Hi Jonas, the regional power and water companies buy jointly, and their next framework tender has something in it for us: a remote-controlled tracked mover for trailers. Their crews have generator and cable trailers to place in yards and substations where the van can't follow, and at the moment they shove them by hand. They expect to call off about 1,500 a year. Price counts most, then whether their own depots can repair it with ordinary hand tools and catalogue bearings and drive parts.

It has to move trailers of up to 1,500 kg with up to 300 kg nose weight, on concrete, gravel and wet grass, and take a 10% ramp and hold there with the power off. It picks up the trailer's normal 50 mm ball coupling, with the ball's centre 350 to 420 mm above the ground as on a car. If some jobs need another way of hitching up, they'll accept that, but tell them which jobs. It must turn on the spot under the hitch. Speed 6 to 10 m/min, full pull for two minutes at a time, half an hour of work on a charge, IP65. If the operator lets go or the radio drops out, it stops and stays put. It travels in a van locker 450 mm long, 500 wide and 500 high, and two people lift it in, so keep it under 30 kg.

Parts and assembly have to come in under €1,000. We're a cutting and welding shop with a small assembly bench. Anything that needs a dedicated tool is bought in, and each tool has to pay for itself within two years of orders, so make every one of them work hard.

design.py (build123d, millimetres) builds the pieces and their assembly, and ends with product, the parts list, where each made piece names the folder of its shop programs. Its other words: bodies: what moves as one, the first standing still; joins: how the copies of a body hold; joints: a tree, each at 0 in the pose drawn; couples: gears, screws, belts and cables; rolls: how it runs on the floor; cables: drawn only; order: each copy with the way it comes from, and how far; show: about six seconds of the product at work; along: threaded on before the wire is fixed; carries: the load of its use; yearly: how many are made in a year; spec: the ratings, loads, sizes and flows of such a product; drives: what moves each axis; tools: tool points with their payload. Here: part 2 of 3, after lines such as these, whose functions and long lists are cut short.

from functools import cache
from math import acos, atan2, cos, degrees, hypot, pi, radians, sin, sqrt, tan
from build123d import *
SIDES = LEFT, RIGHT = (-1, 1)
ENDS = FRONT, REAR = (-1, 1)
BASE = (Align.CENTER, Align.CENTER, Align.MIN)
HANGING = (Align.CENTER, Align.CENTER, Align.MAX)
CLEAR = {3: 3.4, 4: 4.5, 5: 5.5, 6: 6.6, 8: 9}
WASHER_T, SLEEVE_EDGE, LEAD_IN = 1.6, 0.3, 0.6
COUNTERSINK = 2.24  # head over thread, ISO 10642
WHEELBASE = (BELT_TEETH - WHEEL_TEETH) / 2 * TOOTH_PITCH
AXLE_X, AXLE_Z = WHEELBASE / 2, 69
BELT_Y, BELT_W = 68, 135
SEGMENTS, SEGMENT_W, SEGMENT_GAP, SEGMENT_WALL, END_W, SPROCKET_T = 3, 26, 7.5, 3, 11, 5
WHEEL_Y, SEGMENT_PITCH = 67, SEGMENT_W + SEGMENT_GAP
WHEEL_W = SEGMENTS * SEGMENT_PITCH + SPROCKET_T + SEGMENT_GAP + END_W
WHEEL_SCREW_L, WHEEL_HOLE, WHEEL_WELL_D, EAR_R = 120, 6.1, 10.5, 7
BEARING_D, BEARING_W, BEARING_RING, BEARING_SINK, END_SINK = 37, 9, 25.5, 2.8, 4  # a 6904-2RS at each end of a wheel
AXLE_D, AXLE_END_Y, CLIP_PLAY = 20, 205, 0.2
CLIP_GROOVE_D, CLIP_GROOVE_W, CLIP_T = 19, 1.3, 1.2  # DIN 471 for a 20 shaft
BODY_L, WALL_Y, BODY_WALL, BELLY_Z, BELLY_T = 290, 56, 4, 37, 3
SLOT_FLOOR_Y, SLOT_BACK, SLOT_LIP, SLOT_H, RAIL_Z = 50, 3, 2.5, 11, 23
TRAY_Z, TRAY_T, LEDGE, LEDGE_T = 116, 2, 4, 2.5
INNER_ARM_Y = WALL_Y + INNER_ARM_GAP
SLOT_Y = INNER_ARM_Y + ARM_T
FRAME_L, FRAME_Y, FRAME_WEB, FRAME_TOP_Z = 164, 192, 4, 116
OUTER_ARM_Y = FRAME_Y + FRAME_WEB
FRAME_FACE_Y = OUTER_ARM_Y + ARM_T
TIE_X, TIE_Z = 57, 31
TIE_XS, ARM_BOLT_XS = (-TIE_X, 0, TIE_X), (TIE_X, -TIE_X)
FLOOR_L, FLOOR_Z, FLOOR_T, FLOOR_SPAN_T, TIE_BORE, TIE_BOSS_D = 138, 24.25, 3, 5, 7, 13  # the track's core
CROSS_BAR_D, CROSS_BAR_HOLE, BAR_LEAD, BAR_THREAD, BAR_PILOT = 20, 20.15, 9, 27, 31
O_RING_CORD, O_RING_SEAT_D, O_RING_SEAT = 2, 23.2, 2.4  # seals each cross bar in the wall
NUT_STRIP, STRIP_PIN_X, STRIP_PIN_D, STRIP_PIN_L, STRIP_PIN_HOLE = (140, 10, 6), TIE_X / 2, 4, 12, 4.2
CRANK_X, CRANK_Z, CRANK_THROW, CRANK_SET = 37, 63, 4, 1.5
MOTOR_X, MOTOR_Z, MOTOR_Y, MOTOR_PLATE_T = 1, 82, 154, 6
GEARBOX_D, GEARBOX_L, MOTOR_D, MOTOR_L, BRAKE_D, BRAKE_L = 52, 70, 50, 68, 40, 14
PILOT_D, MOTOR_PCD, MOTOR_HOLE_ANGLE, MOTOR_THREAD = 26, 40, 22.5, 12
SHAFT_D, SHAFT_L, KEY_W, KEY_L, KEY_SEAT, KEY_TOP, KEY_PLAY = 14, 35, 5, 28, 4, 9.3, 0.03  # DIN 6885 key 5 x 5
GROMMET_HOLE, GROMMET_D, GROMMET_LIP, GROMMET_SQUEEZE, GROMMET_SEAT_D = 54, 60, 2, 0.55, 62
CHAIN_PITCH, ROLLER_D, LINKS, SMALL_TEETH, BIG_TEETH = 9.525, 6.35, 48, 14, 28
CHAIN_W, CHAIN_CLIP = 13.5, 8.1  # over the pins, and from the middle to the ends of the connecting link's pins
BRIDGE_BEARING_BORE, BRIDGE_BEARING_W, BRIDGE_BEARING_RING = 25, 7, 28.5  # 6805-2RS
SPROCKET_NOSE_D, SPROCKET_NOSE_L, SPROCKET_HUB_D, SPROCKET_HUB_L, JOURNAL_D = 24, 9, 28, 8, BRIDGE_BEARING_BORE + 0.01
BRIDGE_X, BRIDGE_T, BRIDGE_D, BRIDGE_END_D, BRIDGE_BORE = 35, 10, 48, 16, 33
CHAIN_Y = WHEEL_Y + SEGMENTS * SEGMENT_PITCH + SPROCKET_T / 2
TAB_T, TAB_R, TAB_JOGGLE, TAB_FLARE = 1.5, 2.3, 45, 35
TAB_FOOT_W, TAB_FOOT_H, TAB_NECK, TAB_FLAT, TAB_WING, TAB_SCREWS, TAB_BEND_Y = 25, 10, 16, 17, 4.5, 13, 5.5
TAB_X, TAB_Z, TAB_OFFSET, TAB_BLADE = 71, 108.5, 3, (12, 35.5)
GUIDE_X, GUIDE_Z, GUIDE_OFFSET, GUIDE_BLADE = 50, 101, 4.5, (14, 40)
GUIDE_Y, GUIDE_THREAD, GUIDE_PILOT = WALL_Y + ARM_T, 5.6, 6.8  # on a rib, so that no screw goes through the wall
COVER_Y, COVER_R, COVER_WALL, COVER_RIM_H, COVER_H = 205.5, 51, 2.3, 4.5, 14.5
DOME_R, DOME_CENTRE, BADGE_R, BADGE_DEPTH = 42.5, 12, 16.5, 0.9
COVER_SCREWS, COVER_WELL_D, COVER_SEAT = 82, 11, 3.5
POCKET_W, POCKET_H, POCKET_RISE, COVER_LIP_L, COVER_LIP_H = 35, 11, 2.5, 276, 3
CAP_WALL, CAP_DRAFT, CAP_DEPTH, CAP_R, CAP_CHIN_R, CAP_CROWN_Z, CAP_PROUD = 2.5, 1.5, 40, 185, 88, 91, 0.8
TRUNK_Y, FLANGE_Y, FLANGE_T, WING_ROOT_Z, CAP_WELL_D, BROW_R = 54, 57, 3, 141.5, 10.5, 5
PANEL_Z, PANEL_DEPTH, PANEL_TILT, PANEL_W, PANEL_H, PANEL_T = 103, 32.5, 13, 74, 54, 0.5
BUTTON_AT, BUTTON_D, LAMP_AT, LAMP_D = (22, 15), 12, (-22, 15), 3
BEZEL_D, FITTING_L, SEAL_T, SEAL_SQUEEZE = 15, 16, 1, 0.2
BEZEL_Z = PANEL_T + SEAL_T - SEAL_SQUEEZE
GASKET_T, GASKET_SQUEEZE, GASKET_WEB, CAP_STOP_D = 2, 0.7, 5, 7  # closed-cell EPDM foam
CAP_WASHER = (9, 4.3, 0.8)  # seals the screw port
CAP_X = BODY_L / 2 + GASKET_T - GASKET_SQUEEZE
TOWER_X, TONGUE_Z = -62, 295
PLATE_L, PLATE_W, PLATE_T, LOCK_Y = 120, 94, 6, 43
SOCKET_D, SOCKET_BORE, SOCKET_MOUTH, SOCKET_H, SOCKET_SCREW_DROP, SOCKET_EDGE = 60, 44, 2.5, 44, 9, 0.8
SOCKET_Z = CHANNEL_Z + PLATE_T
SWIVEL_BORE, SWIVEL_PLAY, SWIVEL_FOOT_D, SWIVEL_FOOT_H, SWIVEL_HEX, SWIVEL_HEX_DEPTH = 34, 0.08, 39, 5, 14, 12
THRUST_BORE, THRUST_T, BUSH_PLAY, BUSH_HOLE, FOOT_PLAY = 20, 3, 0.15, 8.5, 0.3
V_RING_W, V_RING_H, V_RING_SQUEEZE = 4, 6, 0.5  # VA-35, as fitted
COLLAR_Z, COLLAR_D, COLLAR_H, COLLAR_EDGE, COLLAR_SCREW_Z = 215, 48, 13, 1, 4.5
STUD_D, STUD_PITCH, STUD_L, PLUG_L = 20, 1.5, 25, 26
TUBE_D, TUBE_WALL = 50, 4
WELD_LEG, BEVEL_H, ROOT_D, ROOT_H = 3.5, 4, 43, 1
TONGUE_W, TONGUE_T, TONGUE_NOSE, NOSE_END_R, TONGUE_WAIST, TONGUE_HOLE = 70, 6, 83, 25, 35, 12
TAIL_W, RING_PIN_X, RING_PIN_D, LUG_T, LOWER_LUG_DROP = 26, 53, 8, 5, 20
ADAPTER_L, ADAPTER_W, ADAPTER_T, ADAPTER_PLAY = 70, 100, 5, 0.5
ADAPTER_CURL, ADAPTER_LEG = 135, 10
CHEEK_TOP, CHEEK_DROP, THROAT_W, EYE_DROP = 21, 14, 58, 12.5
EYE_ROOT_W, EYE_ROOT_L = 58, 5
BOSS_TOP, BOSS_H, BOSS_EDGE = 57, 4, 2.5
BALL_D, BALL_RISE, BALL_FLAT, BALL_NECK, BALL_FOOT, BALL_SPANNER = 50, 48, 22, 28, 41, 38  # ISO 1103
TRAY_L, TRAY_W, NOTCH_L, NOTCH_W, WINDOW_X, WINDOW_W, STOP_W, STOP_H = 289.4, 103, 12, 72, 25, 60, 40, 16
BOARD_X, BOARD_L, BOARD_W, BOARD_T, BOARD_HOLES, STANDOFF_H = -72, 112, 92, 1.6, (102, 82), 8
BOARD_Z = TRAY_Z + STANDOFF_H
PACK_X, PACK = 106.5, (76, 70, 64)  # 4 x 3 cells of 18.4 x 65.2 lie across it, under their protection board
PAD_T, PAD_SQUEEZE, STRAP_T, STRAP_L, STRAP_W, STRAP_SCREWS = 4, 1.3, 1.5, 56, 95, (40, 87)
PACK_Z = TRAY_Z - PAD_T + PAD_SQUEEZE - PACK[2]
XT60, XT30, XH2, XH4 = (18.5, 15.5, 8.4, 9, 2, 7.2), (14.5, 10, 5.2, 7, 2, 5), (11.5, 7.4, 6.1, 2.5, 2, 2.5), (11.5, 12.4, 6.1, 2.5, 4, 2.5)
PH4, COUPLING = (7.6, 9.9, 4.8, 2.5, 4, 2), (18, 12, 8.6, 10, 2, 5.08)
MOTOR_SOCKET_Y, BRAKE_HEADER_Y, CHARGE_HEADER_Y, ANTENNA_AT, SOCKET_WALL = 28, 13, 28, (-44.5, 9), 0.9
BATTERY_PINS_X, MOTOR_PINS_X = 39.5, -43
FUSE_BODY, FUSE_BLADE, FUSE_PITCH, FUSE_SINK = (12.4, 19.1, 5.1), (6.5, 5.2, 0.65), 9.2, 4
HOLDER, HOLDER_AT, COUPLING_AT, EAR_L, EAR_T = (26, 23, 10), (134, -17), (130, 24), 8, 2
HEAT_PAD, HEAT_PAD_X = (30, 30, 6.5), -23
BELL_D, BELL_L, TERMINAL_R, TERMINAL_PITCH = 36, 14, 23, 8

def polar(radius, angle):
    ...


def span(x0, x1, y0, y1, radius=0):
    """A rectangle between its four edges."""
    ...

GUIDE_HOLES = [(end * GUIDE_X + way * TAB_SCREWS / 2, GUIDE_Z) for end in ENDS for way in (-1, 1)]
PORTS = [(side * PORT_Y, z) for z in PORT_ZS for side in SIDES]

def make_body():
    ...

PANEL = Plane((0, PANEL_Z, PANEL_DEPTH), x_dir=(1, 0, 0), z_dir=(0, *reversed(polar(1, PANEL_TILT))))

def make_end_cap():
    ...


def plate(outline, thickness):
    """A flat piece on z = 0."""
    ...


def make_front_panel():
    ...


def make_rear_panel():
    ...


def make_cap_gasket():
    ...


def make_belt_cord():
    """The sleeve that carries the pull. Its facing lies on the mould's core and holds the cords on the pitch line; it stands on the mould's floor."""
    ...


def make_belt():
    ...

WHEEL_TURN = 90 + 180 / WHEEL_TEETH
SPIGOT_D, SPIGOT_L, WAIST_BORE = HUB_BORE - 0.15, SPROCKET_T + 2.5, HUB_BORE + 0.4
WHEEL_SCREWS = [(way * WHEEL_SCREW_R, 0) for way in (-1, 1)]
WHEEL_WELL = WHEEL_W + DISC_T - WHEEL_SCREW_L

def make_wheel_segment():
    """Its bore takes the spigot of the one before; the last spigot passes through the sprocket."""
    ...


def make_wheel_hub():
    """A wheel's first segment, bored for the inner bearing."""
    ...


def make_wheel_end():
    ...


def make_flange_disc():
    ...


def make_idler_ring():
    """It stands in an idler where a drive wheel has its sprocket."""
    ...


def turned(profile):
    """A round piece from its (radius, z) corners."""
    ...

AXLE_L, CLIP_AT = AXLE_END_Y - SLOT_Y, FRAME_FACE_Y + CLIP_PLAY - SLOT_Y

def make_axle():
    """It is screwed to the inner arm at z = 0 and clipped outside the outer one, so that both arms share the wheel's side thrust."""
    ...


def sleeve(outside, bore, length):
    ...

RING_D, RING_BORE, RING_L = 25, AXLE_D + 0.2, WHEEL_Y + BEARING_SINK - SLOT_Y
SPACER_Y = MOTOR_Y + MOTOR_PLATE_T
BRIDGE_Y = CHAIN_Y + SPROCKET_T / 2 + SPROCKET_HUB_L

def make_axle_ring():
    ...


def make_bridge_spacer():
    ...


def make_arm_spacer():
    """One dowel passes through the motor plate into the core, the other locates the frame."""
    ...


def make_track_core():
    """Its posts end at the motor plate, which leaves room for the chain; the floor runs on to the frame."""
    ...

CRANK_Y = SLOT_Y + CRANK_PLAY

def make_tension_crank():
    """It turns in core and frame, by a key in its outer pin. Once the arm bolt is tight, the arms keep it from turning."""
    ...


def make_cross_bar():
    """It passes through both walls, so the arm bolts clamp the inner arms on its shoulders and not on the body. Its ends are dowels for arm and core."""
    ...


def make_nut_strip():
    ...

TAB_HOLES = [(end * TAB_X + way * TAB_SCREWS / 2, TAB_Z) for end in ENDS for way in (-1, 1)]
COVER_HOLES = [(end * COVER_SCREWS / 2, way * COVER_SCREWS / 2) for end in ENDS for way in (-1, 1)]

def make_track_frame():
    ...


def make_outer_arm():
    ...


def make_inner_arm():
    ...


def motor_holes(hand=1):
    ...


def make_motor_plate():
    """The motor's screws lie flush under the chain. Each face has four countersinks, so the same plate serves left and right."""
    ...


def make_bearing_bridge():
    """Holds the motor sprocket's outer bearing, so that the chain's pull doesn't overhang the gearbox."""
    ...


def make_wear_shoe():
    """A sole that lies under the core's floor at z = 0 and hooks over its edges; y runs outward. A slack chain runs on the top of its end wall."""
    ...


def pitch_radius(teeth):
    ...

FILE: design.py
def sprocket_outline(teeth):
    """A tooth stands on the x axis."""
    radius, seat, step = pitch_radius(teeth), ROLLER_D / 2 + 0.1, 360 / teeth
    tip, wrap = radius + 2.2, 60
    mouth = Vector(radius - seat * cos(radians(wrap)), seat * sin(radians(wrap)))
    crest = Vector(tip, 0).rotate(Axis.Z, step / 2 - degrees(0.6 / tip))
    flank = [Vector(p.X, -p.Y) for p in (crest, mouth)] + [Vector(radius - seat, 0), mouth, crest]
    with BuildSketch() as outline:
        with BuildLine():
            for k in range(teeth):
                a, b, c, d, e = (p.rotate(Axis.Z, (k + 0.5) * step) for p in flank)
                Line(a, b)
                ThreePointArc(b, c, d)
                Line(d, e)
                RadiusArc(e, a.rotate(Axis.Z, step), -tip)
        make_face()
    return outline.sketch


def make_wheel_sprocket():
    """The shanks of the wheel's two screws centre it and take its torque."""
    with BuildPart() as sprocket:
        extrude(sprocket_outline(BIG_TEETH), SPROCKET_T)
        Cylinder(WAIST_BORE / 2, SPROCKET_T, align=BASE, mode=Mode.SUBTRACT)
        with Locations(WHEEL_SCREWS):
            Cylinder(WHEEL_HOLE / 2, SPROCKET_T, align=BASE, mode=Mode.SUBTRACT)
    return sprocket.part


SET_SCREW_AT, JOURNAL_AT = SPROCKET_T + SPROCKET_HUB_L / 2, SPROCKET_T + SPROCKET_HUB_L
SPROCKET_END = JOURNAL_AT + BRIDGE_BEARING_W + 0.5


def make_motor_sprocket():
    """The teeth start at z = 0; its hub is as long as the key, and carries the bridge's bearing."""
    with BuildPart() as sprocket:
        extrude(sprocket_outline(SMALL_TEETH), SPROCKET_T)
        Cylinder(SPROCKET_NOSE_D / 2, SPROCKET_NOSE_L, align=HANGING)
        Cylinder(SPROCKET_HUB_D / 2, JOURNAL_AT, align=BASE)
        Cylinder(JOURNAL_D / 2, SPROCKET_END, align=BASE)
        Cylinder(SHAFT_D / 2, 2 * SPROCKET_END, mode=Mode.SUBTRACT)
        chamfer(sprocket.edges().group_by(Axis.Z)[0] + sprocket.edges().group_by(Axis.Z)[-1], 0.5)
        extrude(span(0, KEY_TOP, -KEY_W / 2, KEY_W / 2), SPROCKET_END, both=True, mode=Mode.SUBTRACT)
        with Locations(Plane.YZ.offset(KEY_TOP).shift_origin((KEY_TOP, 0, SET_SCREW_AT))):
            Cylinder(2, SPROCKET_HUB_D, align=BASE, mode=Mode.SUBTRACT)
    return sprocket.part


def chain_lay():
    """The rollers' centres, counter-clockwise, and the angle of a tooth of the motor sprocket."""
    big, small = Vector(AXLE_X, AXLE_Z), Vector(MOTOR_X, MOTOR_Z)
    big_r, small_r, big_step, small_step = pitch_radius(BIG_TEETH), pitch_radius(SMALL_TEETH), 360 / BIG_TEETH, 360 / SMALL_TEETH
    line = big - small
    heading, wrap = degrees(atan2(line.Y, line.X)), degrees(acos((small_r - big_r) / line.length))
    on_big, on_small = 2 * wrap / big_step, (360 - 2 * wrap) / small_step
    straight = (LINKS - on_big - on_small) / 2
    first = (WHEEL_TURN + big_step / 2 - heading + wrap) % big_step / big_step
    runs = [(big + polar(big_r, heading + wrap), small + polar(small_r, heading + wrap)),
            (small + polar(small_r, heading - wrap), big + polar(big_r, heading - wrap))]
    rollers = []
    for link in (first + k for k in range(LINKS)):
        if link < on_big:
            rollers.append(big + polar(big_r, heading - wrap + link * big_step))
        elif link < on_big + straight:
            rollers.append(runs[0][0] + (runs[0][1] - runs[0][0]) * ((link - on_big) / straight))
        elif link < LINKS - straight:
            gap = heading + wrap + (link - on_big - straight) * small_step
            rollers.append(small + polar(small_r, gap))
        else:
            rollers.append(runs[1][1] + (runs[1][0] - runs[1][1]) * ((LINKS - link) / straight))
    return rollers, gap + small_step / 2


ROLLERS, MOTOR_TURN = chain_lay()


def make_chain():
    """The connecting link stands on the lower run, with its clip toward +z."""
    link = ROLLERS[-5:-3]
    with BuildPart() as chain:
        for outer, (z, thickness) in enumerate(((2.9, 1.3), (4.2, 1.1))):
            with BuildSketch(Plane.XY.offset(z)):
                for a, b in zip(ROLLERS[outer::2], (ROLLERS[1:] + ROLLERS[:1])[outer::2]):
                    SlotCenterPoint((a + b) / 2, b, 8.2 - 0.2 * outer)
            extrude(amount=thickness)
        with Locations(ROLLERS):
            Cylinder(ROLLER_D / 2, 2.9, align=BASE)
            Cylinder(1.6, CHAIN_W / 2, align=BASE)
        mirror(about=Plane.XY)
        with Locations(link):
            Cylinder(1.6, CHAIN_CLIP, align=BASE)
        with BuildSketch(Plane.XY.offset(5.3)):
            SlotCenterPoint((link[0] + link[1]) / 2, link[1], 6.5)
        extrude(amount=0.8)
    return chain.part


MOTOR_TAIL = GEARBOX_L + MOTOR_L
TERMINAL_DEPTH, BRAKE_DEPTH = MOTOR_TAIL - BELL_L / 2, MOTOR_TAIL + BRAKE_L / 2


def make_gearmotor():
    """Mounting face on z = 0; the two terminals on the brush bell and the brake's cable point toward +x."""
    with BuildPart() as case:
        Cylinder(GEARBOX_D / 2, GEARBOX_L, align=HANGING)
        Cylinder(MOTOR_D / 2, MOTOR_TAIL - BELL_L, align=HANGING)
        chamfer(case.edges().group_by(Axis.Z)[0], 1.5)
        Cylinder(BELL_D / 2, MOTOR_TAIL, align=HANGING)
        with Locations((0, 0, -MOTOR_TAIL)):
            Cylinder(BRAKE_D / 2, BRAKE_L, align=HANGING)
        with Locations([(0, way * TERMINAL_PITCH / 2, -TERMINAL_DEPTH) for way in (-1, 1)] + [(0, 0, -BRAKE_DEPTH)]):
            Cylinder(2.5, TERMINAL_R, rotation=(0, 90, 0), align=BASE)
        Cylinder(PILOT_D / 2, 3, align=BASE)
        with Locations((0, 0, 3)):
            Cylinder(SHAFT_D / 2 + 0.05, 23, align=HANGING, mode=Mode.SUBTRACT)
        with Locations(motor_holes()):
            Cylinder(2.5, MOTOR_THREAD, align=HANGING, mode=Mode.SUBTRACT)
    return case.part


SPROCKET_AT = CHAIN_Y - SPROCKET_T / 2 - MOTOR_Y
KEY_AT = SPROCKET_AT + (SPROCKET_END - SPROCKET_NOSE_L) / 2


def make_key():
    with BuildPart() as key:
        with BuildSketch(Plane.YZ.offset(KEY_SEAT)):
            SlotOverall(KEY_L, KEY_W - KEY_PLAY, rotation=90)
        extrude(amount=KEY_W)
    return key.part


def make_gearmotor_shaft():
    with BuildPart() as shaft:
        with Locations((0, 0, SHAFT_L)):
            Cylinder(SHAFT_D / 2 - 0.01, SHAFT_L + 19.9, align=HANGING)
        chamfer(shaft.edges().group_by(Axis.Z)[-1], 0.5)
        with Locations((0, 0, KEY_AT)):
            add(make_key(), mode=Mode.SUBTRACT)
    return shaft.part


def make_grommet():
    bore, hole, rim, half = MOTOR_D / 2, GROMMET_HOLE / 2, GROMMET_D / 2, BODY_WALL / 2
    side = [(hole, half), (rim, half), (rim - 1, half + GROMMET_LIP), (bore + 0.8, half + GROMMET_LIP), (bore - GROMMET_SQUEEZE, 0.8)]
    return turned(side + [(r, -z) for r, z in reversed(side)])


# ---------------------------------------------------------------- guide tabs: screws on the x axis, blade toward +y

def joggle_straight(rise):
    """The flat between the two bends of a joggle."""
    return (rise - (2 * TAB_R + TAB_T) * (1 - cos(radians(TAB_JOGGLE)))) / sin(radians(TAB_JOGGLE))


def joggle_run(rise):
    return (2 * TAB_R + TAB_T) * sin(radians(TAB_JOGGLE)) + joggle_straight(rise) * cos(radians(TAB_JOGGLE))


def tab_foot():
    with BuildSketch() as foot:
        RectangleRounded(TAB_FOOT_W, TAB_FOOT_H, 2)
        with GridLocations(TAB_SCREWS, 1, 2, 1):
            Circle(CLEAR[4] / 2, mode=Mode.SUBTRACT)
    return foot.sketch


def guide(rise, blade, flare):
    """A foot, a joggled neck and a blade whose edges are flared away from the belt."""
    mid = TAB_R + TAB_T / 2
    with BuildPart() as tab:
        extrude(tab_foot(), TAB_T)
        with BuildSketch(Plane.YZ):
            with BuildLine():
                start = Line((TAB_FOOT_H / 2, TAB_T / 2), (TAB_BEND_Y, TAB_T / 2))
                up = JernArc(start @ 1, start % 1, mid, TAB_JOGGLE)
                ramp = PolarLine(up @ 1, joggle_straight(rise), TAB_JOGGLE)
                back = JernArc(ramp @ 1, ramp % 1, mid, -TAB_JOGGLE)
                Line(back @ 1, (blade[0], rise + TAB_T / 2))
            trace(line_width=TAB_T)
        extrude(amount=TAB_NECK / 2, both=True)
        with BuildSketch(Plane.XZ.offset(-blade[0])):
            with BuildLine():
                flat = Line((0, rise + TAB_T / 2), (TAB_FLAT / 2, rise + TAB_T / 2))
                bend = JernArc(flat @ 1, flat % 1, mid, flare)
                PolarLine(bend @ 1, TAB_WING, flare)
            trace(line_width=TAB_T)
            mirror(about=Plane.YZ)
        extrude(amount=blade[1] - blade[0], dir=(0, 1, 0))
    return tab.part


def make_guide_tab():
    return guide(TAB_OFFSET, TAB_BLADE, TAB_FLARE)


def make_inner_guide():
    return guide(GUIDE_OFFSET, GUIDE_BLADE, -TAB_FLARE)


# ---------------------------------------------------------------- side cover: rim on z = 0

COVER_BOSS_H = COVER_Y - FRAME_FACE_Y


def cover_form(inset):
    """The cover's skin at inset 0, and the room behind it at one wall's inset."""
    rim, height, crest = COVER_R - inset, COVER_RIM_H - inset, BADGE_R + 1 - DOME_CENTRE
    with BuildSketch() as profile:
        with Locations((DOME_CENTRE, COVER_H - sqrt(DOME_R ** 2 - crest ** 2))):
            Circle(DOME_R - inset)
        add(span(0, DOME_CENTRE, 0, COVER_H))
        add(span(0, COVER_R, 0, COVER_H + 1), mode=Mode.INTERSECT)
        Polygon((0, 0), (rim, 0), (rim - height * tan(radians(5)), height), (0, height), align=None)
        fillet(profile.vertices().group_by(Axis.X)[-2], max(2.8 - inset, 0.5))
        floor = COVER_H - BADGE_DEPTH - inset
        Polygon((0, floor), (BADGE_R - 1 + inset / 2, floor), (BADGE_R + 2 + inset / 2, floor + 3), (BADGE_R + 2, COVER_H + 5), (0, COVER_H + 5),
                align=None, mode=Mode.SUBTRACT)
    with BuildPart() as form:
        section = Plane.YZ.offset(AXLE_X) * profile.sketch
        extrude(section, AXLE_X, dir=(-1, 0, 0))
        revolve(section, Axis((AXLE_X, 0, 0), (0, 0, -1)), 90)
        mirror(about=Plane.XZ)
        extrude(span(TAB_X - POCKET_W / 2 + inset, TAB_X + POCKET_W / 2 - inset, COVER_R - POCKET_H - 2, rim + 0.3, 0.5), height + POCKET_RISE, taper=3)
        mirror(about=Plane.YZ)
    return form.part


def tab_gaps():
    """Where the guide tabs rise through the rim."""
    with BuildPart() as gaps:
        with Locations([(end * TAB_X, COVER_R) for end in ENDS]):
            Box(POCKET_W - 2 * COVER_WALL - 0.8, 2 * COVER_LIP_H + 2, COVER_WALL + 0.5, align=BASE)
    return gaps.part


@cache
def make_side_cover():
    with BuildPart() as cover:
        add(cover_form(0))
        with BuildSketch():
            add(span(-COVER_LIP_L / 2, COVER_LIP_L / 2, COVER_R - 1.5, COVER_R + COVER_LIP_H, 2))
        extrude(amount=COVER_WALL, taper=3)
        add(cover_form(COVER_WALL), mode=Mode.SUBTRACT)
        add(tab_gaps(), mode=Mode.SUBTRACT)
        with BuildPart(mode=Mode.ADD):
            with Locations([(x, y, -COVER_BOSS_H) for x, y in COVER_HOLES]):
                Cone(COVER_WELL_D / 2 + 1.8, COVER_WELL_D / 2 + 2.4, COVER_H, align=BASE)
            with BuildPart(mode=Mode.INTERSECT):
                add(cover_form(COVER_WALL / 2))
                Box(WHEELBASE, 2 * COVER_R, COVER_BOSS_H, align=HANGING)
        with Locations([(x, y, COVER_SEAT - COVER_BOSS_H) for x, y in COVER_HOLES]):
            Cone(COVER_WELL_D / 2, COVER_WELL_D / 2 + 0.6, COVER_H, align=BASE, mode=Mode.SUBTRACT)
            Cylinder(CLEAR[4] / 2, COVER_SEAT, align=HANGING, mode=Mode.SUBTRACT)
    return cover.part


# ---------------------------------------------------------------- tower

def base_plate_outline():
    with BuildSketch() as outline:
        RectangleRounded(PLATE_L, PLATE_W, 3)
        # Notches for the two lock screws, which carry the pull in double shear, and a vent
        with Locations([(0, side * (LOCK_Y + 4)) for side in SIDES]):
            SlotCenterToCenter(9, CLEAR[4], rotation=90, mode=Mode.SUBTRACT)
        Circle(4, mode=Mode.SUBTRACT)
    return outline.sketch


def make_base_plate():
    return plate(base_plate_outline(), PLATE_T)


SOCKET_SCREW_Z = SOCKET_H - SOCKET_SCREW_DROP


def make_socket():
    with BuildPart() as socket:
        Cylinder(SOCKET_D / 2, SOCKET_H, align=BASE)
        Cylinder(SOCKET_BORE / 2, SOCKET_H, align=BASE, mode=Mode.SUBTRACT)
        for k, size in ((0, SOCKET_MOUTH), (-1, SOCKET_EDGE)):
            chamfer(socket.edges().group_by(Axis.Z)[-1].sort_by(SortBy.RADIUS)[k], size)
        with Locations((0, 0, SOCKET_SCREW_Z)):
            for turn in ((90, 0, 0), (0, 90, 0)):
                Cylinder(4, SOCKET_D, rotation=turn, mode=Mode.SUBTRACT)
    return socket.part


THRUST_D, BUSH_D, SWIVEL_D = SOCKET_BORE - 0.4, SOCKET_BORE - BUSH_PLAY, SWIVEL_BORE - SWIVEL_PLAY
SWIVEL_Z = SOCKET_Z + THRUST_T
SWIVEL_SHOULDER = COLLAR_Z - SWIVEL_Z
BUSH_H, BUSH_HOLE_Z = SWIVEL_SHOULDER - V_RING_H, SOCKET_SCREW_Z - THRUST_T
BUSH_SKIRT_D, BUSH_SKIRT_H = SWIVEL_FOOT_D + 2 * FOOT_PLAY, SWIVEL_FOOT_H + FOOT_PLAY
RELIEF_D, RELIEF_W, HEX_PILOT_D, HEX_PILOT = STUD_D - 2.3, 7.5, SWIVEL_HEX + 0.3, SWIVEL_HEX_DEPTH + 4


def make_thrust_washer():
    return sleeve(THRUST_D, THRUST_BORE, THRUST_T)


def make_swivel_bush():
    """It holds the tower upright over the socket's whole depth, and its step keeps the spigot in. The socket screws stand in its holes, which hold grease."""
    r, bore, skirt = BUSH_D / 2, SWIVEL_BORE / 2, BUSH_SKIRT_D / 2
    with BuildPart() as bush:
        add(turned([(skirt, 0), (r - 0.5, 0), (r, 0.5), (r, BUSH_H), (bore, BUSH_H), (bore, BUSH_SKIRT_H + 0.5), (bore + 0.5, BUSH_SKIRT_H), (skirt, BUSH_SKIRT_H)]))
        with Locations((0, 0, BUSH_HOLE_Z)):
            for turn in ((90, 0, 0), (0, 90, 0)):
                Cylinder(BUSH_HOLE / 2, SOCKET_D, rotation=turn, mode=Mode.SUBTRACT)
    return bush.part


def make_swivel_spigot():
    """Its foot stands on z = 0, with a hexagon socket for tightening it in the collar."""
    foot, r, top = SWIVEL_FOOT_D / 2, SWIVEL_D / 2, SWIVEL_SHOULDER + STUD_L
    with BuildPart() as spigot:
        add(turned([(0, 0), (foot - 0.5, 0), (foot, 0.5), (foot, SWIVEL_FOOT_H), (r, SWIVEL_FOOT_H), (r, SWIVEL_SHOULDER - 0.5), (r - 0.5, SWIVEL_SHOULDER),
                    (RELIEF_D / 2, SWIVEL_SHOULDER), (RELIEF_D / 2, SWIVEL_SHOULDER + RELIEF_W), (STUD_D / 2, SWIVEL_SHOULDER + RELIEF_W), (STUD_D / 2, top - 1.2),
                    (STUD_D / 2 - 1.2, top), (0, top)]))
        with BuildSketch():
            RegularPolygon(SWIVEL_HEX / 2, 6, major_radius=False)
        extrude(amount=SWIVEL_HEX_DEPTH, mode=Mode.SUBTRACT)
        Cylinder(HEX_PILOT_D / 2, HEX_PILOT, align=BASE, mode=Mode.SUBTRACT)
    return spigot.part


def make_v_ring():
    """It grips the spigot under the collar; its lip presses on the bush at z = 0."""
    bore, rim = SWIVEL_D / 2 - V_RING_SQUEEZE, SWIVEL_D / 2 + V_RING_W
    return turned([(bore, V_RING_H), (rim, V_RING_H), (rim, 3.4), (bore + 1.5, 2.6), (rim, 0.3), (rim - 0.6, -V_RING_SQUEEZE), (bore, 2.2)])


PLUG_D, BEVEL_Z = TUBE_D - 2 * TUBE_WALL - 0.4, COLLAR_H - ROOT_H - BEVEL_H


def make_tower_collar():
    """The tube stands on its root land, over a bevel, so that the butt weld goes through the tube's wall."""
    r, root, plug = COLLAR_D / 2, ROOT_D / 2, PLUG_D / 2
    with BuildPart() as collar:
        add(turned([(STUD_D / 2, 0), (r - COLLAR_EDGE, 0), (r, COLLAR_EDGE), (r, BEVEL_Z), (root, COLLAR_H - ROOT_H), (root, COLLAR_H), (plug, COLLAR_H),
                    (plug, PLUG_L - 1), (plug - 1, PLUG_L), (STUD_D / 2, PLUG_L)]))
        with Locations((0, 0, COLLAR_SCREW_Z)):
            Cylinder(2.5, COLLAR_D, rotation=(-90, 0, 0), align=BASE, mode=Mode.SUBTRACT)
    return collar.part


TOWER_TUBE_L, ADAPTER_TUBE_L = TONGUE_Z - TONGUE_T - COLLAR_Z - COLLAR_H, BOSS_TOP - ADAPTER_T


def make_tower_tube():
    return ring(TUBE_D, TUBE_D - 2 * TUBE_WALL, TOWER_TUBE_L)


def make_adapter_tube():
    """Turned in one piece with the boss that the tow ball screws into."""
    r, boss, bore, top = TUBE_D / 2, COLLAR_D / 2, TUBE_D / 2 - TUBE_WALL, ADAPTER_TUBE_L
    return turned([(bore, 0), (r, 0), (r, top - BOSS_H), (boss, top - BOSS_H), (boss, top - BOSS_EDGE), (boss - BOSS_EDGE, top), (STUD_D / 2, top),
                   (STUD_D / 2, top - PLUG_L), (bore, top - PLUG_L)])


def fillet_weld(x):
    """The section of a fillet weld in the corner at (x, 0)."""
    with BuildSketch(Plane.XZ) as section:
        with BuildLine():
            Polyline((x, WELD_LEG), (x, 0), (x + WELD_LEG, 0))
            SagittaArc((x, WELD_LEG), (x + WELD_LEG, 0), 0.4)
        make_face()
    return section.sketch


def round_bead(diameter):
    with BuildPart() as bead:
        revolve(fillet_weld(diameter / 2), Axis.Z)
    return bead.part


def straight_bead(length):
    with BuildPart() as bead:
        extrude(fillet_weld(0), length / 2, both=True)
    return bead.part


def make_collar_bead():
    with BuildPart() as bead:
        with BuildSketch(Plane.XZ):
            with BuildLine():
                groove = Polyline((COLLAR_D / 2, BEVEL_Z), (ROOT_D / 2, COLLAR_H - ROOT_H), (ROOT_D / 2, COLLAR_H), (TUBE_D / 2, COLLAR_H))
                SagittaArc(groove @ 1, groove @ 0, 1.2)
            make_face()
        revolve(axis=Axis.Z)
    return bead.part


def tail_outline(start):
    """A round-ended tail with the ring pin's hole."""
    with BuildSketch() as tail:
        add(span(start, RING_PIN_X, -TAIL_W / 2, TAIL_W / 2))
        with Locations((RING_PIN_X, 0)):
            Circle(TAIL_W / 2)
            Circle(RING_PIN_D / 2 + 0.25, mode=Mode.SUBTRACT)
    return tail.sketch


def tongue_outline():
    centre, half = NOSE_END_R - TONGUE_NOSE, TONGUE_W / 2
    reach = -TONGUE_WAIST - centre
    lead = degrees(atan2(half, reach) + acos(NOSE_END_R / hypot(half, reach)))
    x, y = polar(NOSE_END_R, lead)
    with BuildSketch() as tongue:
        with BuildLine():
            Polyline((centre + x, y), (-TONGUE_WAIST, half), (ADAPTER_L / 2 - ADAPTER_PLAY, half), (ADAPTER_L / 2 - ADAPTER_PLAY, -half),
                     (-TONGUE_WAIST, -half), (centre + x, -y))
            ThreePointArc((centre + x, -y), (-TONGUE_NOSE, 0), (centre + x, y))
        make_face()
        fillet(tongue.vertices().group_by(Axis.X)[-2], 80)
        fillet(tongue.vertices().group_by(Axis.X)[-1], 3)
        add(tail_outline(0))
        Circle(TONGUE_HOLE / 2, mode=Mode.SUBTRACT)
    return tongue.sketch


def make_tongue():
    return plate(tongue_outline(), TONGUE_T)


def lower_lug_outline():
    with BuildSketch() as lug:
        add(tail_outline(0))
        Circle(TUBE_D / 2, mode=Mode.SUBTRACT)
    return lug.sketch


def make_lower_lug():
    return plate(lower_lug_outline(), LUG_T)


# ---------------------------------------------------------------- ball adapter: z = 0 lies on the tongue

ADAPTER_FLAT = ADAPTER_W - 4 * ADAPTER_T


def make_adapter_shoe():
    with BuildPart() as shoe:
        with BuildSketch(Plane.YZ):
            with BuildLine():
                top = Line((0, ADAPTER_T / 2), (ADAPTER_FLAT / 2, ADAPTER_T / 2))
                curl = JernArc(top @ 1, top % 1, 1.5 * ADAPTER_T, -ADAPTER_CURL)
                PolarLine(curl @ 1, ADAPTER_LEG, -ADAPTER_CURL)
            trace(line_width=ADAPTER_T)
            mirror(about=Plane.YZ)
        extrude(amount=ADAPTER_L / 2, both=True)
        Cylinder(TONGUE_HOLE / 2, ADAPTER_T, align=BASE, mode=Mode.SUBTRACT)  # vent and drain
    return shoe.part


def cheek_outline(front):
    """The front cheek hooks under the tongue and lets the tube through; the rear one has a window for the tail."""
    slot = (TONGUE_W if front else TAIL_W) / 2 + ADAPTER_PLAY
    with BuildSketch() as cheek:
        add(span(1 - ADAPTER_W / 2, ADAPTER_W / 2 - 1, -CHEEK_DROP, CHEEK_TOP))
        chamfer(cheek.vertices().group_by(Axis.Y)[-1], 4)
        fillet(cheek.vertices().group_by(Axis.Y)[0], 8)
        add(span(-slot, slot, -TONGUE_T - ADAPTER_PLAY, 0), mode=Mode.SUBTRACT)
        if front:
            add(span(-THROAT_W / 2, THROAT_W / 2, -CHEEK_DROP, -TONGUE_T), mode=Mode.SUBTRACT)
    return cheek.sketch


def make_front_cheek():
    return plate(cheek_outline(front=True), ADAPTER_T)


def make_rear_cheek():
    return plate(cheek_outline(front=False), ADAPTER_T)


EYE_X, EYE_BEAD_L = ADAPTER_L / 2 + ADAPTER_T, (EYE_ROOT_W - TAIL_W) / 2 - 2


def eye_outline():
    """It is welded on its two wings only, beside the tongue's tail and the lower lug, which pass above and below it."""
    with BuildSketch() as eye:
        add(tail_outline(EYE_X))
        add(span(EYE_X, EYE_X + EYE_ROOT_L, -EYE_ROOT_W / 2, EYE_ROOT_W / 2))
        fillet(eye.vertices().group_by(Axis.X)[1], 2)
    return eye.sketch


def make_adapter_eye():
    return plate(eye_outline(), LUG_T)

def make_tow_ball():
    """ISO 1103 ball; its foot stands on z = 0."""
    with BuildPart() as ball:
        with BuildSketch(Plane.XZ) as profile:
            with Locations((0, BALL_RISE)):
                Circle(BALL_D / 2)
            add(span(0, BALL_D, 0, BALL_RISE + BALL_FLAT), mode=Mode.INTERSECT)
            Polygon((0, -STUD_L), (STUD_D / 2 - 1, -STUD_L), (STUD_D / 2, 1 - STUD_L), (STUD_D / 2, 0), (BALL_FOOT / 2, 0), (BALL_FOOT / 2, 8),
                    (BALL_NECK / 2, 14), (BALL_NECK / 2, BALL_RISE), (0, BALL_RISE), align=None)
            fillet(profile.vertices().filter_by_position(Axis.X, BALL_NECK / 2 - 0.1, BALL_NECK / 2 + 0.1), 6)
        revolve(axis=Axis.Z)
        with Locations([(0, side * (BALL_SPANNER + BALL_FOOT) / 2, 0) for side in SIDES]):
            Box(BALL_FOOT, BALL_FOOT, 12, align=BASE, mode=Mode.SUBTRACT)
    return ball.part


RING_PIVOT, PIN_RING_R, PIN_RING_SWING = 9, 24, 6.5


def make_ring_pin():
    with BuildPart() as pin:
        Cylinder(RING_PIN_D / 2, 44, align=HANGING)
        chamfer(pin.edges().group_by(Axis.Z)[0], 1.2)
        with BuildSketch():
            RectangleRounded(10, 13, 3)
        extrude(amount=RING_PIVOT + 4)
        chamfer(pin.edges().group_by(Axis.Z)[-1], 1)
        with Locations((0, 0, RING_PIVOT - 0.4)):
            Cylinder(1.85, 13, rotation=(90, 0, 0), mode=Mode.SUBTRACT)
    return pin.part


def make_pin_ring():
    with BuildPart() as ring:
        with Locations((0, 0, -PIN_RING_R)):
            Torus(PIN_RING_R, 1.25, rotation=(0, 90, 0))
    return ring.part


# ---------------------------------------------------------------- tray and electrics

STOP_XS = [PACK_X + end * (PACK[0] / 2 + 0.5) for end in ENDS]
BOARD_SCREWS = [(end * BOARD_HOLES[0] / 2, side * BOARD_HOLES[1] / 2) for end in ENDS for side in SIDES]
STRAP_HOLES = [(end * STRAP_SCREWS[0] / 2, side * STRAP_SCREWS[1] / 2) for end in ENDS for side in SIDES]
CLINCH_HOLE, STOP_ROOT = 4.2, 4
STRAP_H, STRAP_INSIDE = TRAY_Z - PACK_Z, PACK[1] + 1


def ears(size):
    """The two screws of a socket that stands on the tray, seen from its mouth."""
    return [(-size[0] / 2, side * (size[1] + EAR_L) / 2) for side in SIDES]


REAR_SCREWS = [(at[0] + x, at[1] + y) for at, size in ((HOLDER_AT, HOLDER), (COUPLING_AT, COUPLING)) for x, y in ears(size)]
STANDOFFS = [(BOARD_X + x, y) for x, y in BOARD_SCREWS] + REAR_SCREWS


def tray_outline():
    """The flat of the tray, with the notch for the motor leads and the openings that the two battery stops are bent from."""
    with BuildSketch() as tray:
        RectangleRounded(TRAY_L, TRAY_W, 2)
        add(span(-TRAY_L, NOTCH_L - TRAY_L / 2, -NOTCH_W / 2, NOTCH_W / 2, 3), mode=Mode.SUBTRACT)
        add(span(WINDOW_X, STOP_XS[0] + STOP_ROOT, -WINDOW_W / 2, WINDOW_W / 2, 2), mode=Mode.SUBTRACT)
        add(span(STOP_XS[1] - STOP_ROOT, TRAY_L, -STOP_W / 2 - 3, STOP_W / 2 + 3, 1.2), mode=Mode.SUBTRACT)
        with Locations(STANDOFFS + [(PACK_X + x, y) for x, y in STRAP_HOLES]):
            Circle(CLINCH_HOLE / 2, mode=Mode.SUBTRACT)
    return tray.sketch


def make_tray():
    """The battery hangs under its rear end, between the two stops."""
    with BuildPart() as tray:
        extrude(tray_outline(), TRAY_T)
        for end, x in zip(ENDS, STOP_XS):
            with BuildSketch(Plane.XZ):
                with BuildLine():
                    FilletPolyline((x - end * STOP_ROOT, TRAY_T / 2), (x + end * TRAY_T / 2, TRAY_T / 2), (x + end * TRAY_T / 2, TRAY_T - STOP_H), radius=1.5 * TRAY_T)
                trace(line_width=TRAY_T)
            extrude(amount=STOP_W / 2, both=True)
    return tray.part


def make_battery_strap():
    wall, top = (STRAP_INSIDE + STRAP_T) / 2, STRAP_H + STRAP_T / 2
    with BuildPart() as strap:
        with BuildSketch(Plane.YZ):
            with BuildLine():
                FilletPolyline((-STRAP_W / 2, STRAP_T / 2), (-wall, STRAP_T / 2), (-wall, top), (wall, top), (wall, STRAP_T / 2),
                               (STRAP_W / 2, STRAP_T / 2), radius=1.5 * STRAP_T)
            trace(line_width=STRAP_T)
        extrude(amount=STRAP_L / 2, both=True)
        with Locations(STRAP_HOLES):
            Cylinder(CLEAR[3] / 2, STRAP_T, align=BASE, mode=Mode.SUBTRACT)
    return strap.part


def pad_outline():
    return span(5 - PACK[0] / 2, PACK[0] / 2 - 5, 2 - PACK[1] / 2, PACK[1] / 2 - 2, 4)


def make_battery_pad():
    return plate(pad_outline(), PAD_T)


def make_heat_pad():
    return plate(span(-HEAT_PAD[0] / 2, HEAT_PAD[0] / 2, -HEAT_PAD[1] / 2, HEAT_PAD[1] / 2), HEAT_PAD[2])


def make_battery():
    with BuildPart() as pack:
        Box(*PACK, align=BASE)
        fillet(pack.edges(), 4)
    return pack.part


def make_control_board():
    with BuildPart() as board:
        with BuildSketch():
            Rectangle(BOARD_L, BOARD_W)
            with Locations(BOARD_SCREWS):
                Circle(1.6, mode=Mode.SUBTRACT)
            # Holes of the power pins
            with Locations([(BATTERY_PINS_X, way * XT60[5] / 2) for way in (-1, 1)]):
                Circle(1.35, mode=Mode.SUBTRACT)
            with Locations([(MOTOR_PINS_X, side * MOTOR_SOCKET_Y + way * XT30[5] / 2) for side in SIDES for way in (-1, 1)]):
                Circle(0.95, mode=Mode.SUBTRACT)
        extrude(amount=BOARD_T)
    return board.part


def plug_nose(connector, wall):
    """The keyed part of a plug that goes into its socket, whose mouth is at x = 0 and faces +x."""
    length, width, height = connector[:3]
    with BuildPart() as nose:
        with BuildSketch(Plane.YZ) as section:
            add(span(wall - width / 2, width / 2 - wall, wall, height - wall))
            chamfer(section.vertices().group_by(Axis.X)[0], height / 5)
        extrude(amount=-0.45 * length)
    return nose.part


def board_socket(connector):
    with BuildPart() as socket:
        Box(*connector[:3], align=(Align.MAX, Align.CENTER, Align.MIN))
        add(plug_nose(connector, SOCKET_WALL), mode=Mode.SUBTRACT)
    return socket.part


def lead_plug(connector):
    _, width, height, grip = connector[:4]
    with BuildPart() as plug:
        with Locations((0, 0, 0.2)):
            Box(grip, width, height - 0.4, align=(Align.MIN, Align.CENTER, Align.MIN))
        chamfer(plug.edges().filter_by(Axis.X), 0.6)
        add(plug_nose(connector, SOCKET_WALL - 0.02))
    return plug.part


def with_ears(housing, size):
    with BuildPart() as socket:
        add(housing)
        with BuildSketch():
            with Locations((-size[0] / 2, 0)):
                SlotCenterToCenter(size[1] + EAR_L, EAR_L, rotation=90)
            with Locations(ears(size)):
                Circle(CLEAR[3] / 2, mode=Mode.SUBTRACT)
            add(span(-size[0], 0, -size[1] / 2, size[1] / 2), mode=Mode.SUBTRACT)
        extrude(amount=EAR_T)
    return socket.part


def make_coupling():
    return with_ears(board_socket(COUPLING), COUPLING)


def make_fuse(play=0, pinch=0):
    """Its blades point toward -x."""
    with BuildPart() as fuse:
        Box(FUSE_BODY[0], FUSE_BODY[1] + play, FUSE_BODY[2] + play, align=(Align.MIN, Align.CENTER, Align.CENTER))
        with GridLocations(1, FUSE_PITCH, 1, 2):
            Box(FUSE_BLADE[0] + play, FUSE_BLADE[1] + play, FUSE_BLADE[2] - pinch, align=(Align.MAX, Align.CENTER, Align.CENTER))
    return fuse.part


FUSE_SEAT = Pos(-FUSE_SINK, 0, HOLDER[2] / 2)


def make_fuse_holder():
    with BuildPart() as housing:
        Box(*HOLDER, align=(Align.MAX, Align.CENTER, Align.MIN))
        add(FUSE_SEAT * make_fuse(play=0.4, pinch=0.06), mode=Mode.SUBTRACT)
    return with_ears(housing.part, HOLDER)


def panel_fitting(height, mouth=0):
    """A 12 mm panel part; its bezel stands on z = 0."""
    with BuildPart() as fitting:
        Cylinder(BEZEL_D / 2, height, align=BASE)
        chamfer(fitting.edges().group_by(Axis.Z)[-1], height / 2)
        Cylinder(BUTTON_D / 2, FITTING_L, align=HANGING)
        with Locations((0, 0, height)):
            if mouth:
                Cylinder(mouth / 2, 10, align=HANGING, mode=Mode.SUBTRACT)
                Cylinder(1, 10, align=HANGING)
            else:
                Cylinder(5, 0.4, align=HANGING, mode=Mode.SUBTRACT)
                Cylinder(4.5, 0.4, align=HANGING)
    return fitting.part


def make_power_button():
    return panel_fitting(0.9)


def make_charge_socket():
    return panel_fitting(2, mouth=5.7)


def make_panel_nut():
    with BuildPart() as nut:
        with BuildSketch():
            RegularPolygon(7, 6, major_radius=False)
            Circle(BUTTON_D / 2, mode=Mode.SUBTRACT)
        extrude(amount=-2.5)
    return nut.part


def make_lamp():
    with BuildPart() as lamp:
        Cylinder(LAMP_D / 2, 5.2, align=BASE)
        fillet(lamp.edges().group_by(Axis.Z)[-1], 1.4)
        Cylinder(1.9, 1, align=BASE)
        Box(3, 0.5, 4, align=HANGING)
    return lamp.part


# ---------------------------------------------------------------- standard parts

def screw(d, length, head_d, head_h, key=0, crown=0.3):
    """Bearing face on z = 0, shank toward -z."""
    with BuildPart() as piece:
        Cylinder(head_d / 2, head_h, align=BASE)
        fillet(piece.edges().group_by(Axis.Z)[-1], crown)
        Cylinder(d / 2, length, align=HANGING)
        chamfer(piece.edges().group_by(Axis.Z)[0], d / 9)
        with BuildSketch(Plane.XY.offset(head_h)):
            RegularPolygon(key / 2, 6, major_radius=False) if key else (Rectangle(d * 0.9, d / 5), Rectangle(d / 5, d * 0.9))
        extrude(amount=-head_h * 0.55, mode=Mode.SUBTRACT)
    return piece.part


def hex_bolt(d, length, flats, head_h):
    with BuildPart() as bolt:
        with BuildSketch():
            RegularPolygon(flats / 2, 6, major_radius=False)
        extrude(amount=head_h)
        Cone(flats / 2 + head_h * sqrt(3), flats / 2 - 0.2, head_h, align=BASE, mode=Mode.INTERSECT)
        Cylinder(d / 2, length, align=HANGING)
        chamfer(bolt.edges().group_by(Axis.Z)[0], 0.6)
    return bolt.part


def sunk_screw(d, length, key):
    """The head's flat top is on z = 0."""
    head = COUNTERSINK * d / 2
    with BuildPart() as piece:
        add(turned([(0, 0), (head, 0), (d / 2, d / 2 - head), (d / 2, d / 10 - length), (d / 2 - d / 10, -length), (0, -length)]))
        with BuildSketch():
            RegularPolygon(key / 2, 6, major_radius=False)
        extrude(amount=-0.38 * d, mode=Mode.SUBTRACT)
    return piece.part


def dowel_pin(d, length):
    with BuildPart() as pin:
        Cylinder(d / 2, length, align=BASE)
        chamfer(pin.edges().filter_by(GeomType.CIRCLE), d / 10)
    return pin.part


def set_screw(d, length):
    with BuildPart() as piece:
        Cylinder(d / 2, length, align=HANGING)
        chamfer(piece.edges().group_by(Axis.Z)[0], 0.6)
        with BuildSketch():
            RegularPolygon(d / 4, 6, major_radius=False)
        extrude(amount=-2.3, mode=Mode.SUBTRACT)
    return piece.part


def ring(outside, bore, height):
    return turned([(bore / 2, 0), (outside / 2, 0), (outside / 2, height), (bore / 2, height)])


def bearing_outer_ring(inner_ring, width):
    r, seal, lip = BEARING_D / 2, BEARING_D / 2 - 2, inner_ring / 2 + 0.05
    side = [(lip, 0.5), (seal, 0.5), (seal, 0), (r - 0.3, 0), (r, 0.3)]
    return turned(side + [(x, width - z) for x, z in reversed(side)])


def make_circlip():
    with BuildPart() as clip:
        with BuildSketch():
            with Locations((0.5, 0)):
                Circle(CLIP_GROOVE_D / 2 + 2.1)
            with Locations([(-CLIP_GROOVE_D / 2 - 1.8, way * 2.8) for way in (-1, 1)]):
                Circle(2.2)
                Circle(1, mode=Mode.SUBTRACT)
            Circle(CLIP_GROOVE_D / 2, mode=Mode.SUBTRACT)
            Rectangle(AXLE_D, 1.6, align=(Align.MAX, Align.CENTER), mode=Mode.SUBTRACT)
        extrude(amount=CLIP_T)
    return clip.part


def o_ring(bore, cord):
    with BuildPart() as seal:
        Torus((bore + cord) / 2, cord / 2)
    return seal.part


def make_clinch_nut():
    return turned([(1.5, -0.9), (CLINCH_HOLE / 2, -0.9), (CLINCH_HOLE / 2, 0), (3.15, 0), (3.15, 1.5), (1.5, 1.5)])


# ---------------------------------------------------------------- places

def outward(side, x, y, z, turn=0):
    """z points out of that side; x is turned from the rear toward the top."""
    along, up = polar(1, turn)
    return Plane((x, side * y, z), x_dir=(along, 0, up), z_dir=(0, side, 0)).location


def upright(side, x, y, z=0):
    """z points out of that side, y up."""
    return outward(side, x, y, z, 0 if side == LEFT else 180)


def across(side, y, depth=0, x=0, z=0):
    """x toward the rear and y up on both sides, for a flat piece that lies from y to y + depth."""
    return outward(LEFT, x, y if side == LEFT else -y - depth, z)


def at_end(end, x):
    return Plane((end * x, 0, 0), x_dir=(0, end, 0), z_dir=(end, 0, 0)).location


def on_panel(end, point, height):
    return at_end(end, CAP_X) * PANEL.location * Pos(*point, height)


def on_board(end, y):
    """A socket's mouth at the front or rear edge of the board."""
    return Plane((BOARD_X + end * BOARD_L / 2, y, BOARD_Z + BOARD_T), x_dir=(end, 0, 0), z_dir=(0, 0, 1)).location


def on_tray(at):
    return Pos(*at, BOARD_Z)


def on_tower(z, x=0):
    return Pos(TOWER_X + x, 0, z)


def outer_arm_place(side, x):
    """x toward the axle and y up: the front and the rear arm are the same piece, turned over."""
    near = side * x < 0
    return outward(side if near else -side, x, OUTER_ARM_Y if near else -FRAME_FACE_Y, AXLE_Z, 0 if x > 0 else 180)


FLIP = Rot(180, 0, 0)
AXLES = [(side, x) for side in SIDES for x in (AXLE_X, -AXLE_X)]
HUBS = [outward(side, x, WHEEL_Y, AXLE_Z, WHEEL_TURN) for side, x in AXLES]
WHEEL_FACE, WHEEL_WAIST = Pos(0, 0, WHEEL_W) * FLIP, Pos(0, 0, SEGMENTS * SEGMENT_PITCH)
BEARING_SEATS = [hub * seat for hub in HUBS for seat in (Pos(0, 0, BEARING_SINK), WHEEL_FACE * Pos(0, 0, END_SINK))]
MOTORS = [outward(side, MOTOR_X, MOTOR_Y, MOTOR_Z, 180) for side in SIDES]
SHAFTS = [outward(side, MOTOR_X, MOTOR_Y, MOTOR_Z, MOTOR_TURN) for side in SIDES]
TIES = [(side, x) for side in SIDES for x in TIE_XS]
ARM_BOLTS = [(side, x) for side in SIDES for x in ARM_BOLT_XS]
BRIDGE_POSTS = [(side, MOTOR_X + end * BRIDGE_X) for side in SIDES for end in ENDS]
CRANKS = [outward(side, end * CRANK_X, CRANK_Y, CRANK_Z, degrees(acos(end * CRANK_SET / CRANK_THROW))) for side in SIDES for end in (REAR, FRONT)]

if __name__ == "__main__":
    cap, gasket, belt, cover, frame = make_end_cap(), make_cap_gasket(), make_belt(), make_side_cover(), make_track_frame()
    outer_arm, inner_arm, axle, circlip = make_outer_arm(), make_inner_arm(), make_axle(), make_circlip()
    axle_ring, cord, bar_seal, axle_screw = make_axle_ring(), make_belt_cord(), o_ring(CROSS_BAR_D, O_RING_CORD), sunk_screw(8, 20, 5)
    wheel_hub, segment, wheel_end = make_wheel_hub(), make_wheel_segment(), make_wheel_end()
    disc, wheel_sprocket, idler_ring = make_flange_disc(), make_wheel_sprocket(), make_idler_ring()
    bearing_outer, bearing_inner = bearing_outer_ring(BEARING_RING, BEARING_W), ring(BEARING_RING, AXLE_D, BEARING_W)
    bridge_outer, bridge_inner = bearing_outer_ring(BRIDGE_BEARING_RING, BRIDGE_BEARING_W), ring(BRIDGE_BEARING_RING, BRIDGE_BEARING_BORE, BRIDGE_BEARING_W)
    core, crank, arm_spacer, strip_pin = make_track_core(), make_tension_crank(), make_arm_spacer(), dowel_pin(STRIP_PIN_D, STRIP_PIN_L)
    bridge, bridge_spacer, bridge_screw, heat_pad = make_bearing_bridge(), make_bridge_spacer(), screw(6, 35, 10, 6, 5), make_heat_pad()
    cross_bar, nut_strip, wear_shoe, motor_plate = make_cross_bar(), make_nut_strip(), make_wear_shoe(), make_motor_plate()
    gearmotor, shaft, key, motor_sprocket = make_gearmotor(), make_gearmotor_shaft(), make_key(), make_motor_sprocket()
    chain, grommet, tab, inner_guide = make_chain(), make_grommet(), make_guide_tab(), make_inner_guide()
    tie_bolt, arm_bolt, tie_washer, arm_washer = hex_bolt(6, 150, 10, 4), hex_bolt(8, 160, 13, 5.3), ring(12, 6.4, WASHER_T), ring(16, 8.4, WASHER_T)
    cap_washer, cap_screw, cover_screw, tab_screw = ring(*CAP_WASHER), screw(4, 16, 7, 4, 3), screw(4, 12, 7, 4, 3), screw(4, 8, 7, 4, 3)
    guide_screw, lock_screw, motor_screw = screw(4, 6, 7.6, 2.2, 2.5, 1.8), screw(4, 16, 7.6, 2.2, 2.5, 1.8), sunk_screw(5, 16, 3)
    wheel_screw, tray_screw, socket_screw, hub_screw = screw(6, WHEEL_SCREW_L, 10, 6, 5), screw(3, 6, 5.6, 2.4, crown=1.2), set_screw(8, 12), set_screw(4, 5)
    standoff, clinch_nut, panel_nut, panel_seal = ring(CLINCH_HOLE, 3, STANDOFF_H), make_clinch_nut(), make_panel_nut(), ring(BEZEL_D, BUTTON_D, SEAL_T)
    tube_bead, cheek_bead, eye_bead = round_bead(TUBE_D), straight_bead(ADAPTER_FLAT), straight_bead(EYE_BEAD_L)

    assembly = Compound(children=[
        Location() * make_body(),  # Body-1
        *[at_end(end, CAP_X - GASKET_T + GASKET_SQUEEZE / 2) * gasket for end in ENDS],  # Cap gasket
        *[at_end(end, CAP_X) * cap for end in ENDS],  # End cap
        *[at_end(end, CAP_X + FLANGE_T) * Pos(port) * cap_washer for end in ENDS for port in PORTS],  # Cap washer
        *[at_end(end, CAP_X + FLANGE_T + CAP_WASHER[2]) * Pos(port) * cap_screw for end in ENDS for port in PORTS],  # Cap screw
        on_panel(FRONT, (0, 0), 0) * make_front_panel(),  # Front panel-1
        on_panel(REAR, (0, 0), 0) * make_rear_panel(),  # Rear panel-1
        on_panel(FRONT, BUTTON_AT, BEZEL_Z) * make_power_button(),  # Power button-1
        on_panel(REAR, BUTTON_AT, BEZEL_Z) * make_charge_socket(),  # Charge socket-1
        *[on_panel(end, BUTTON_AT, PANEL_T - SEAL_SQUEEZE / 2) * panel_seal for end in ENDS],  # Panel seal
        *[on_panel(end, BUTTON_AT, -CAP_WALL) * panel_nut for end in ENDS],  # Panel nut
        on_panel(FRONT, LAMP_AT, -CAP_WALL - 1) * make_lamp(),  # Lamp-1
        *[outward(side, 0, SLOT_Y - SLOT_LIP - NUT_STRIP[2], TIE_Z) * nut_strip for side in SIDES],  # Nut strip
        *[outward(side, STRIP_PIN_X, SLOT_FLOOR_Y - SLOT_BACK, TIE_Z) * strip_pin for side in SIDES],  # Strip pin
        *[outward(RIGHT, x, 0, AXLE_Z) * cross_bar for x in ARM_BOLT_XS],  # Cross bar
        *[outward(side, x, WALL_Y - O_RING_SEAT / 2, AXLE_Z) * bar_seal for side, x in ARM_BOLTS],  # O-ring
        *[outward(side, MOTOR_X, WALL_Y - BODY_WALL / 2, MOTOR_Z) * grommet for side in SIDES],  # Grommet
        *[upright(side, end * GUIDE_X, GUIDE_Y, GUIDE_Z) * inner_guide for side in SIDES for end in ENDS],  # Inner guide
        *[outward(side, x, GUIDE_Y + TAB_T, z) * guide_screw for side in SIDES for x, z in GUIDE_HOLES],  # Guide screw
        *[outward(side, x, INNER_ARM_Y, AXLE_Z, 0 if x > 0 else 180) * inner_arm for side, x in AXLES],  # Inner arm
        *[outward(side, x, SLOT_Y, AXLE_Z) * axle for side, x in AXLES],  # Axle
        *[outward(side, x, INNER_ARM_Y, AXLE_Z) * FLIP * axle_screw for side, x in AXLES],  # Axle screw
        *[upright(side, 0, SLOT_Y) * core for side in SIDES],  # Track core
        *[Pos(0, side * SLOT_Y, FLOOR_Z) * Rot(0, 0, 90 - 90 * side) * wear_shoe for side in SIDES],  # Wear shoe
        *[place * crank for place in CRANKS],  # Tension crank
        *[across(side, MOTOR_Y, MOTOR_PLATE_T) * motor_plate for side in SIDES],  # Motor plate
        *[place * gearmotor for place in MOTORS],  # Gearmotor
        *[place * shaft for place in SHAFTS],  # Gearmotor shaft
        *[place * Pos(*at, MOTOR_PLATE_T) * motor_screw for place in MOTORS for at in motor_holes()],  # Motor screw
        *[place * Pos(0, 0, KEY_AT) * key for place in SHAFTS],  # Key
        *[place * Pos(0, 0, SPROCKET_AT) * motor_sprocket for place in SHAFTS],  # Motor sprocket
        *[place * Pos(KEY_SEAT + KEY_W + 5, 0, SPROCKET_AT + SET_SCREW_AT) * Rot(0, 90, 0) * hub_screw for place in SHAFTS],  # Hub screw
        *[outward(side, MOTOR_X, BRIDGE_Y, MOTOR_Z) * bridge_outer for side in SIDES],  # Bridge bearing outer ring
        *[outward(side, MOTOR_X, BRIDGE_Y, MOTOR_Z) * bridge_inner for side in SIDES],  # Bridge bearing inner ring
        *[outward(side, x, SPACER_Y, MOTOR_Z) * bridge_spacer for side, x in BRIDGE_POSTS],  # Bridge spacer
        *[outward(side, MOTOR_X, BRIDGE_Y, MOTOR_Z) * bridge for side in SIDES],  # Bearing bridge
        *[outward(side, x, MOTOR_Y, MOTOR_Z) * FLIP * bridge_screw for side, x in BRIDGE_POSTS],  # Bridge screw
        *[across(side, CHAIN_Y) * chain for side in SIDES],  # Chain
        *[hub * Pos(0, 0, z) * axle_ring for hub in HUBS for z in (BEARING_SINK - RING_L, WHEEL_W - END_SINK)],  # Axle ring
        *[hub * wheel_hub for hub in HUBS],  # Wheel hub
        *[hub * Pos(0, 0, k * SEGMENT_PITCH) * segment for hub in HUBS for k in range(1, SEGMENTS)],  # Wheel segment
        *[hub * WHEEL_FACE * wheel_end for hub in HUBS],  # Wheel end
        *[hub * WHEEL_WAIST * wheel_sprocket for hub in HUBS[::2]],  # Wheel sprocket
        *[hub * WHEEL_WAIST * idler_ring for hub in HUBS[1::2]],  # Idler ring
        *[seat * bearing_outer for seat in BEARING_SEATS],  # Bearing outer ring
        *[seat * bearing_inner for seat in BEARING_SEATS],  # Bearing inner ring
        *[hub * FLIP * disc for hub in HUBS],  # Flange disc
        *[hub * Pos(*at, WHEEL_W - WHEEL_WELL) * wheel_screw for hub in HUBS for at in WHEEL_SCREWS],  # Wheel screw
        *[outward(side, x, SPACER_Y, AXLE_Z) * arm_spacer for side, x in ARM_BOLTS],  # Arm spacer
        *[upright(side, 0, FRAME_Y) * frame for side in SIDES],  # Track frame
        *[outer_arm_place(side, x) * outer_arm for side, x in AXLES],  # Outer arm
        *[outward(side, x, FRAME_FACE_Y, TIE_Z) * tie_washer for side, x in TIES],  # Tie washer
        *[outward(side, x, FRAME_FACE_Y + WASHER_T, TIE_Z) * tie_bolt for side, x in TIES],  # Tie bolt
        *[outward(side, x, FRAME_FACE_Y, AXLE_Z) * arm_washer for side, x in ARM_BOLTS],  # Arm washer
        *[outward(side, x, FRAME_FACE_Y + WASHER_T, AXLE_Z) * arm_bolt for side, x in ARM_BOLTS],  # Arm bolt
        *[outward(side, x, SLOT_Y + CLIP_AT + 0.05, AXLE_Z) * circlip for side, x in AXLES],  # Circlip
        *[upright(side, 0, BELT_Y + BELT_W / 2, AXLE_Z) * belt for side in SIDES],  # Belt
        *[upright(side, 0, BELT_Y + BELT_W / 2, AXLE_Z) * cord for side in SIDES],  # Belt cord
        *[upright(side, end * TAB_X, FRAME_FACE_Y, TAB_Z) * tab for side in SIDES for end in ENDS],  # Guide tab
        *[outward(side, x, FRAME_FACE_Y + TAB_T, z) * tab_screw for side in SIDES for x, z in TAB_HOLES],  # Tab screw
        *[upright(side, 0, COVER_Y, AXLE_Z) * cover for side in SIDES],  # Side cover
        *[outward(side, x, FRAME_FACE_Y + COVER_SEAT, AXLE_Z + z) * cover_screw for side in SIDES for x, z in COVER_HOLES],  # Cover screw
        Pos(0, 0, TRAY_Z) * make_tray(),  # Tray-1
        *[Pos(x, y, TRAY_Z) * standoff for x, y in STANDOFFS],  # Standoff
        *[Pos(PACK_X + x, y, TRAY_Z + TRAY_T) * clinch_nut for x, y in STRAP_HOLES],  # Clinch nut
        *[Pos(BOARD_X + HEAT_PAD_X, side * MOTOR_SOCKET_Y, TRAY_Z + TRAY_T) * heat_pad for side in SIDES],  # Heat pad
        Pos(BOARD_X, 0, BOARD_Z) * make_control_board(),  # Control board-1
        *[Pos(BOARD_X + x, y, BOARD_Z + BOARD_T) * tray_screw for x, y in BOARD_SCREWS],  # Board screw
        on_board(REAR, 0) * board_socket(XT60),  # Battery socket-1
        on_board(REAR, 0) * lead_plug(XT60),  # Battery plug-1
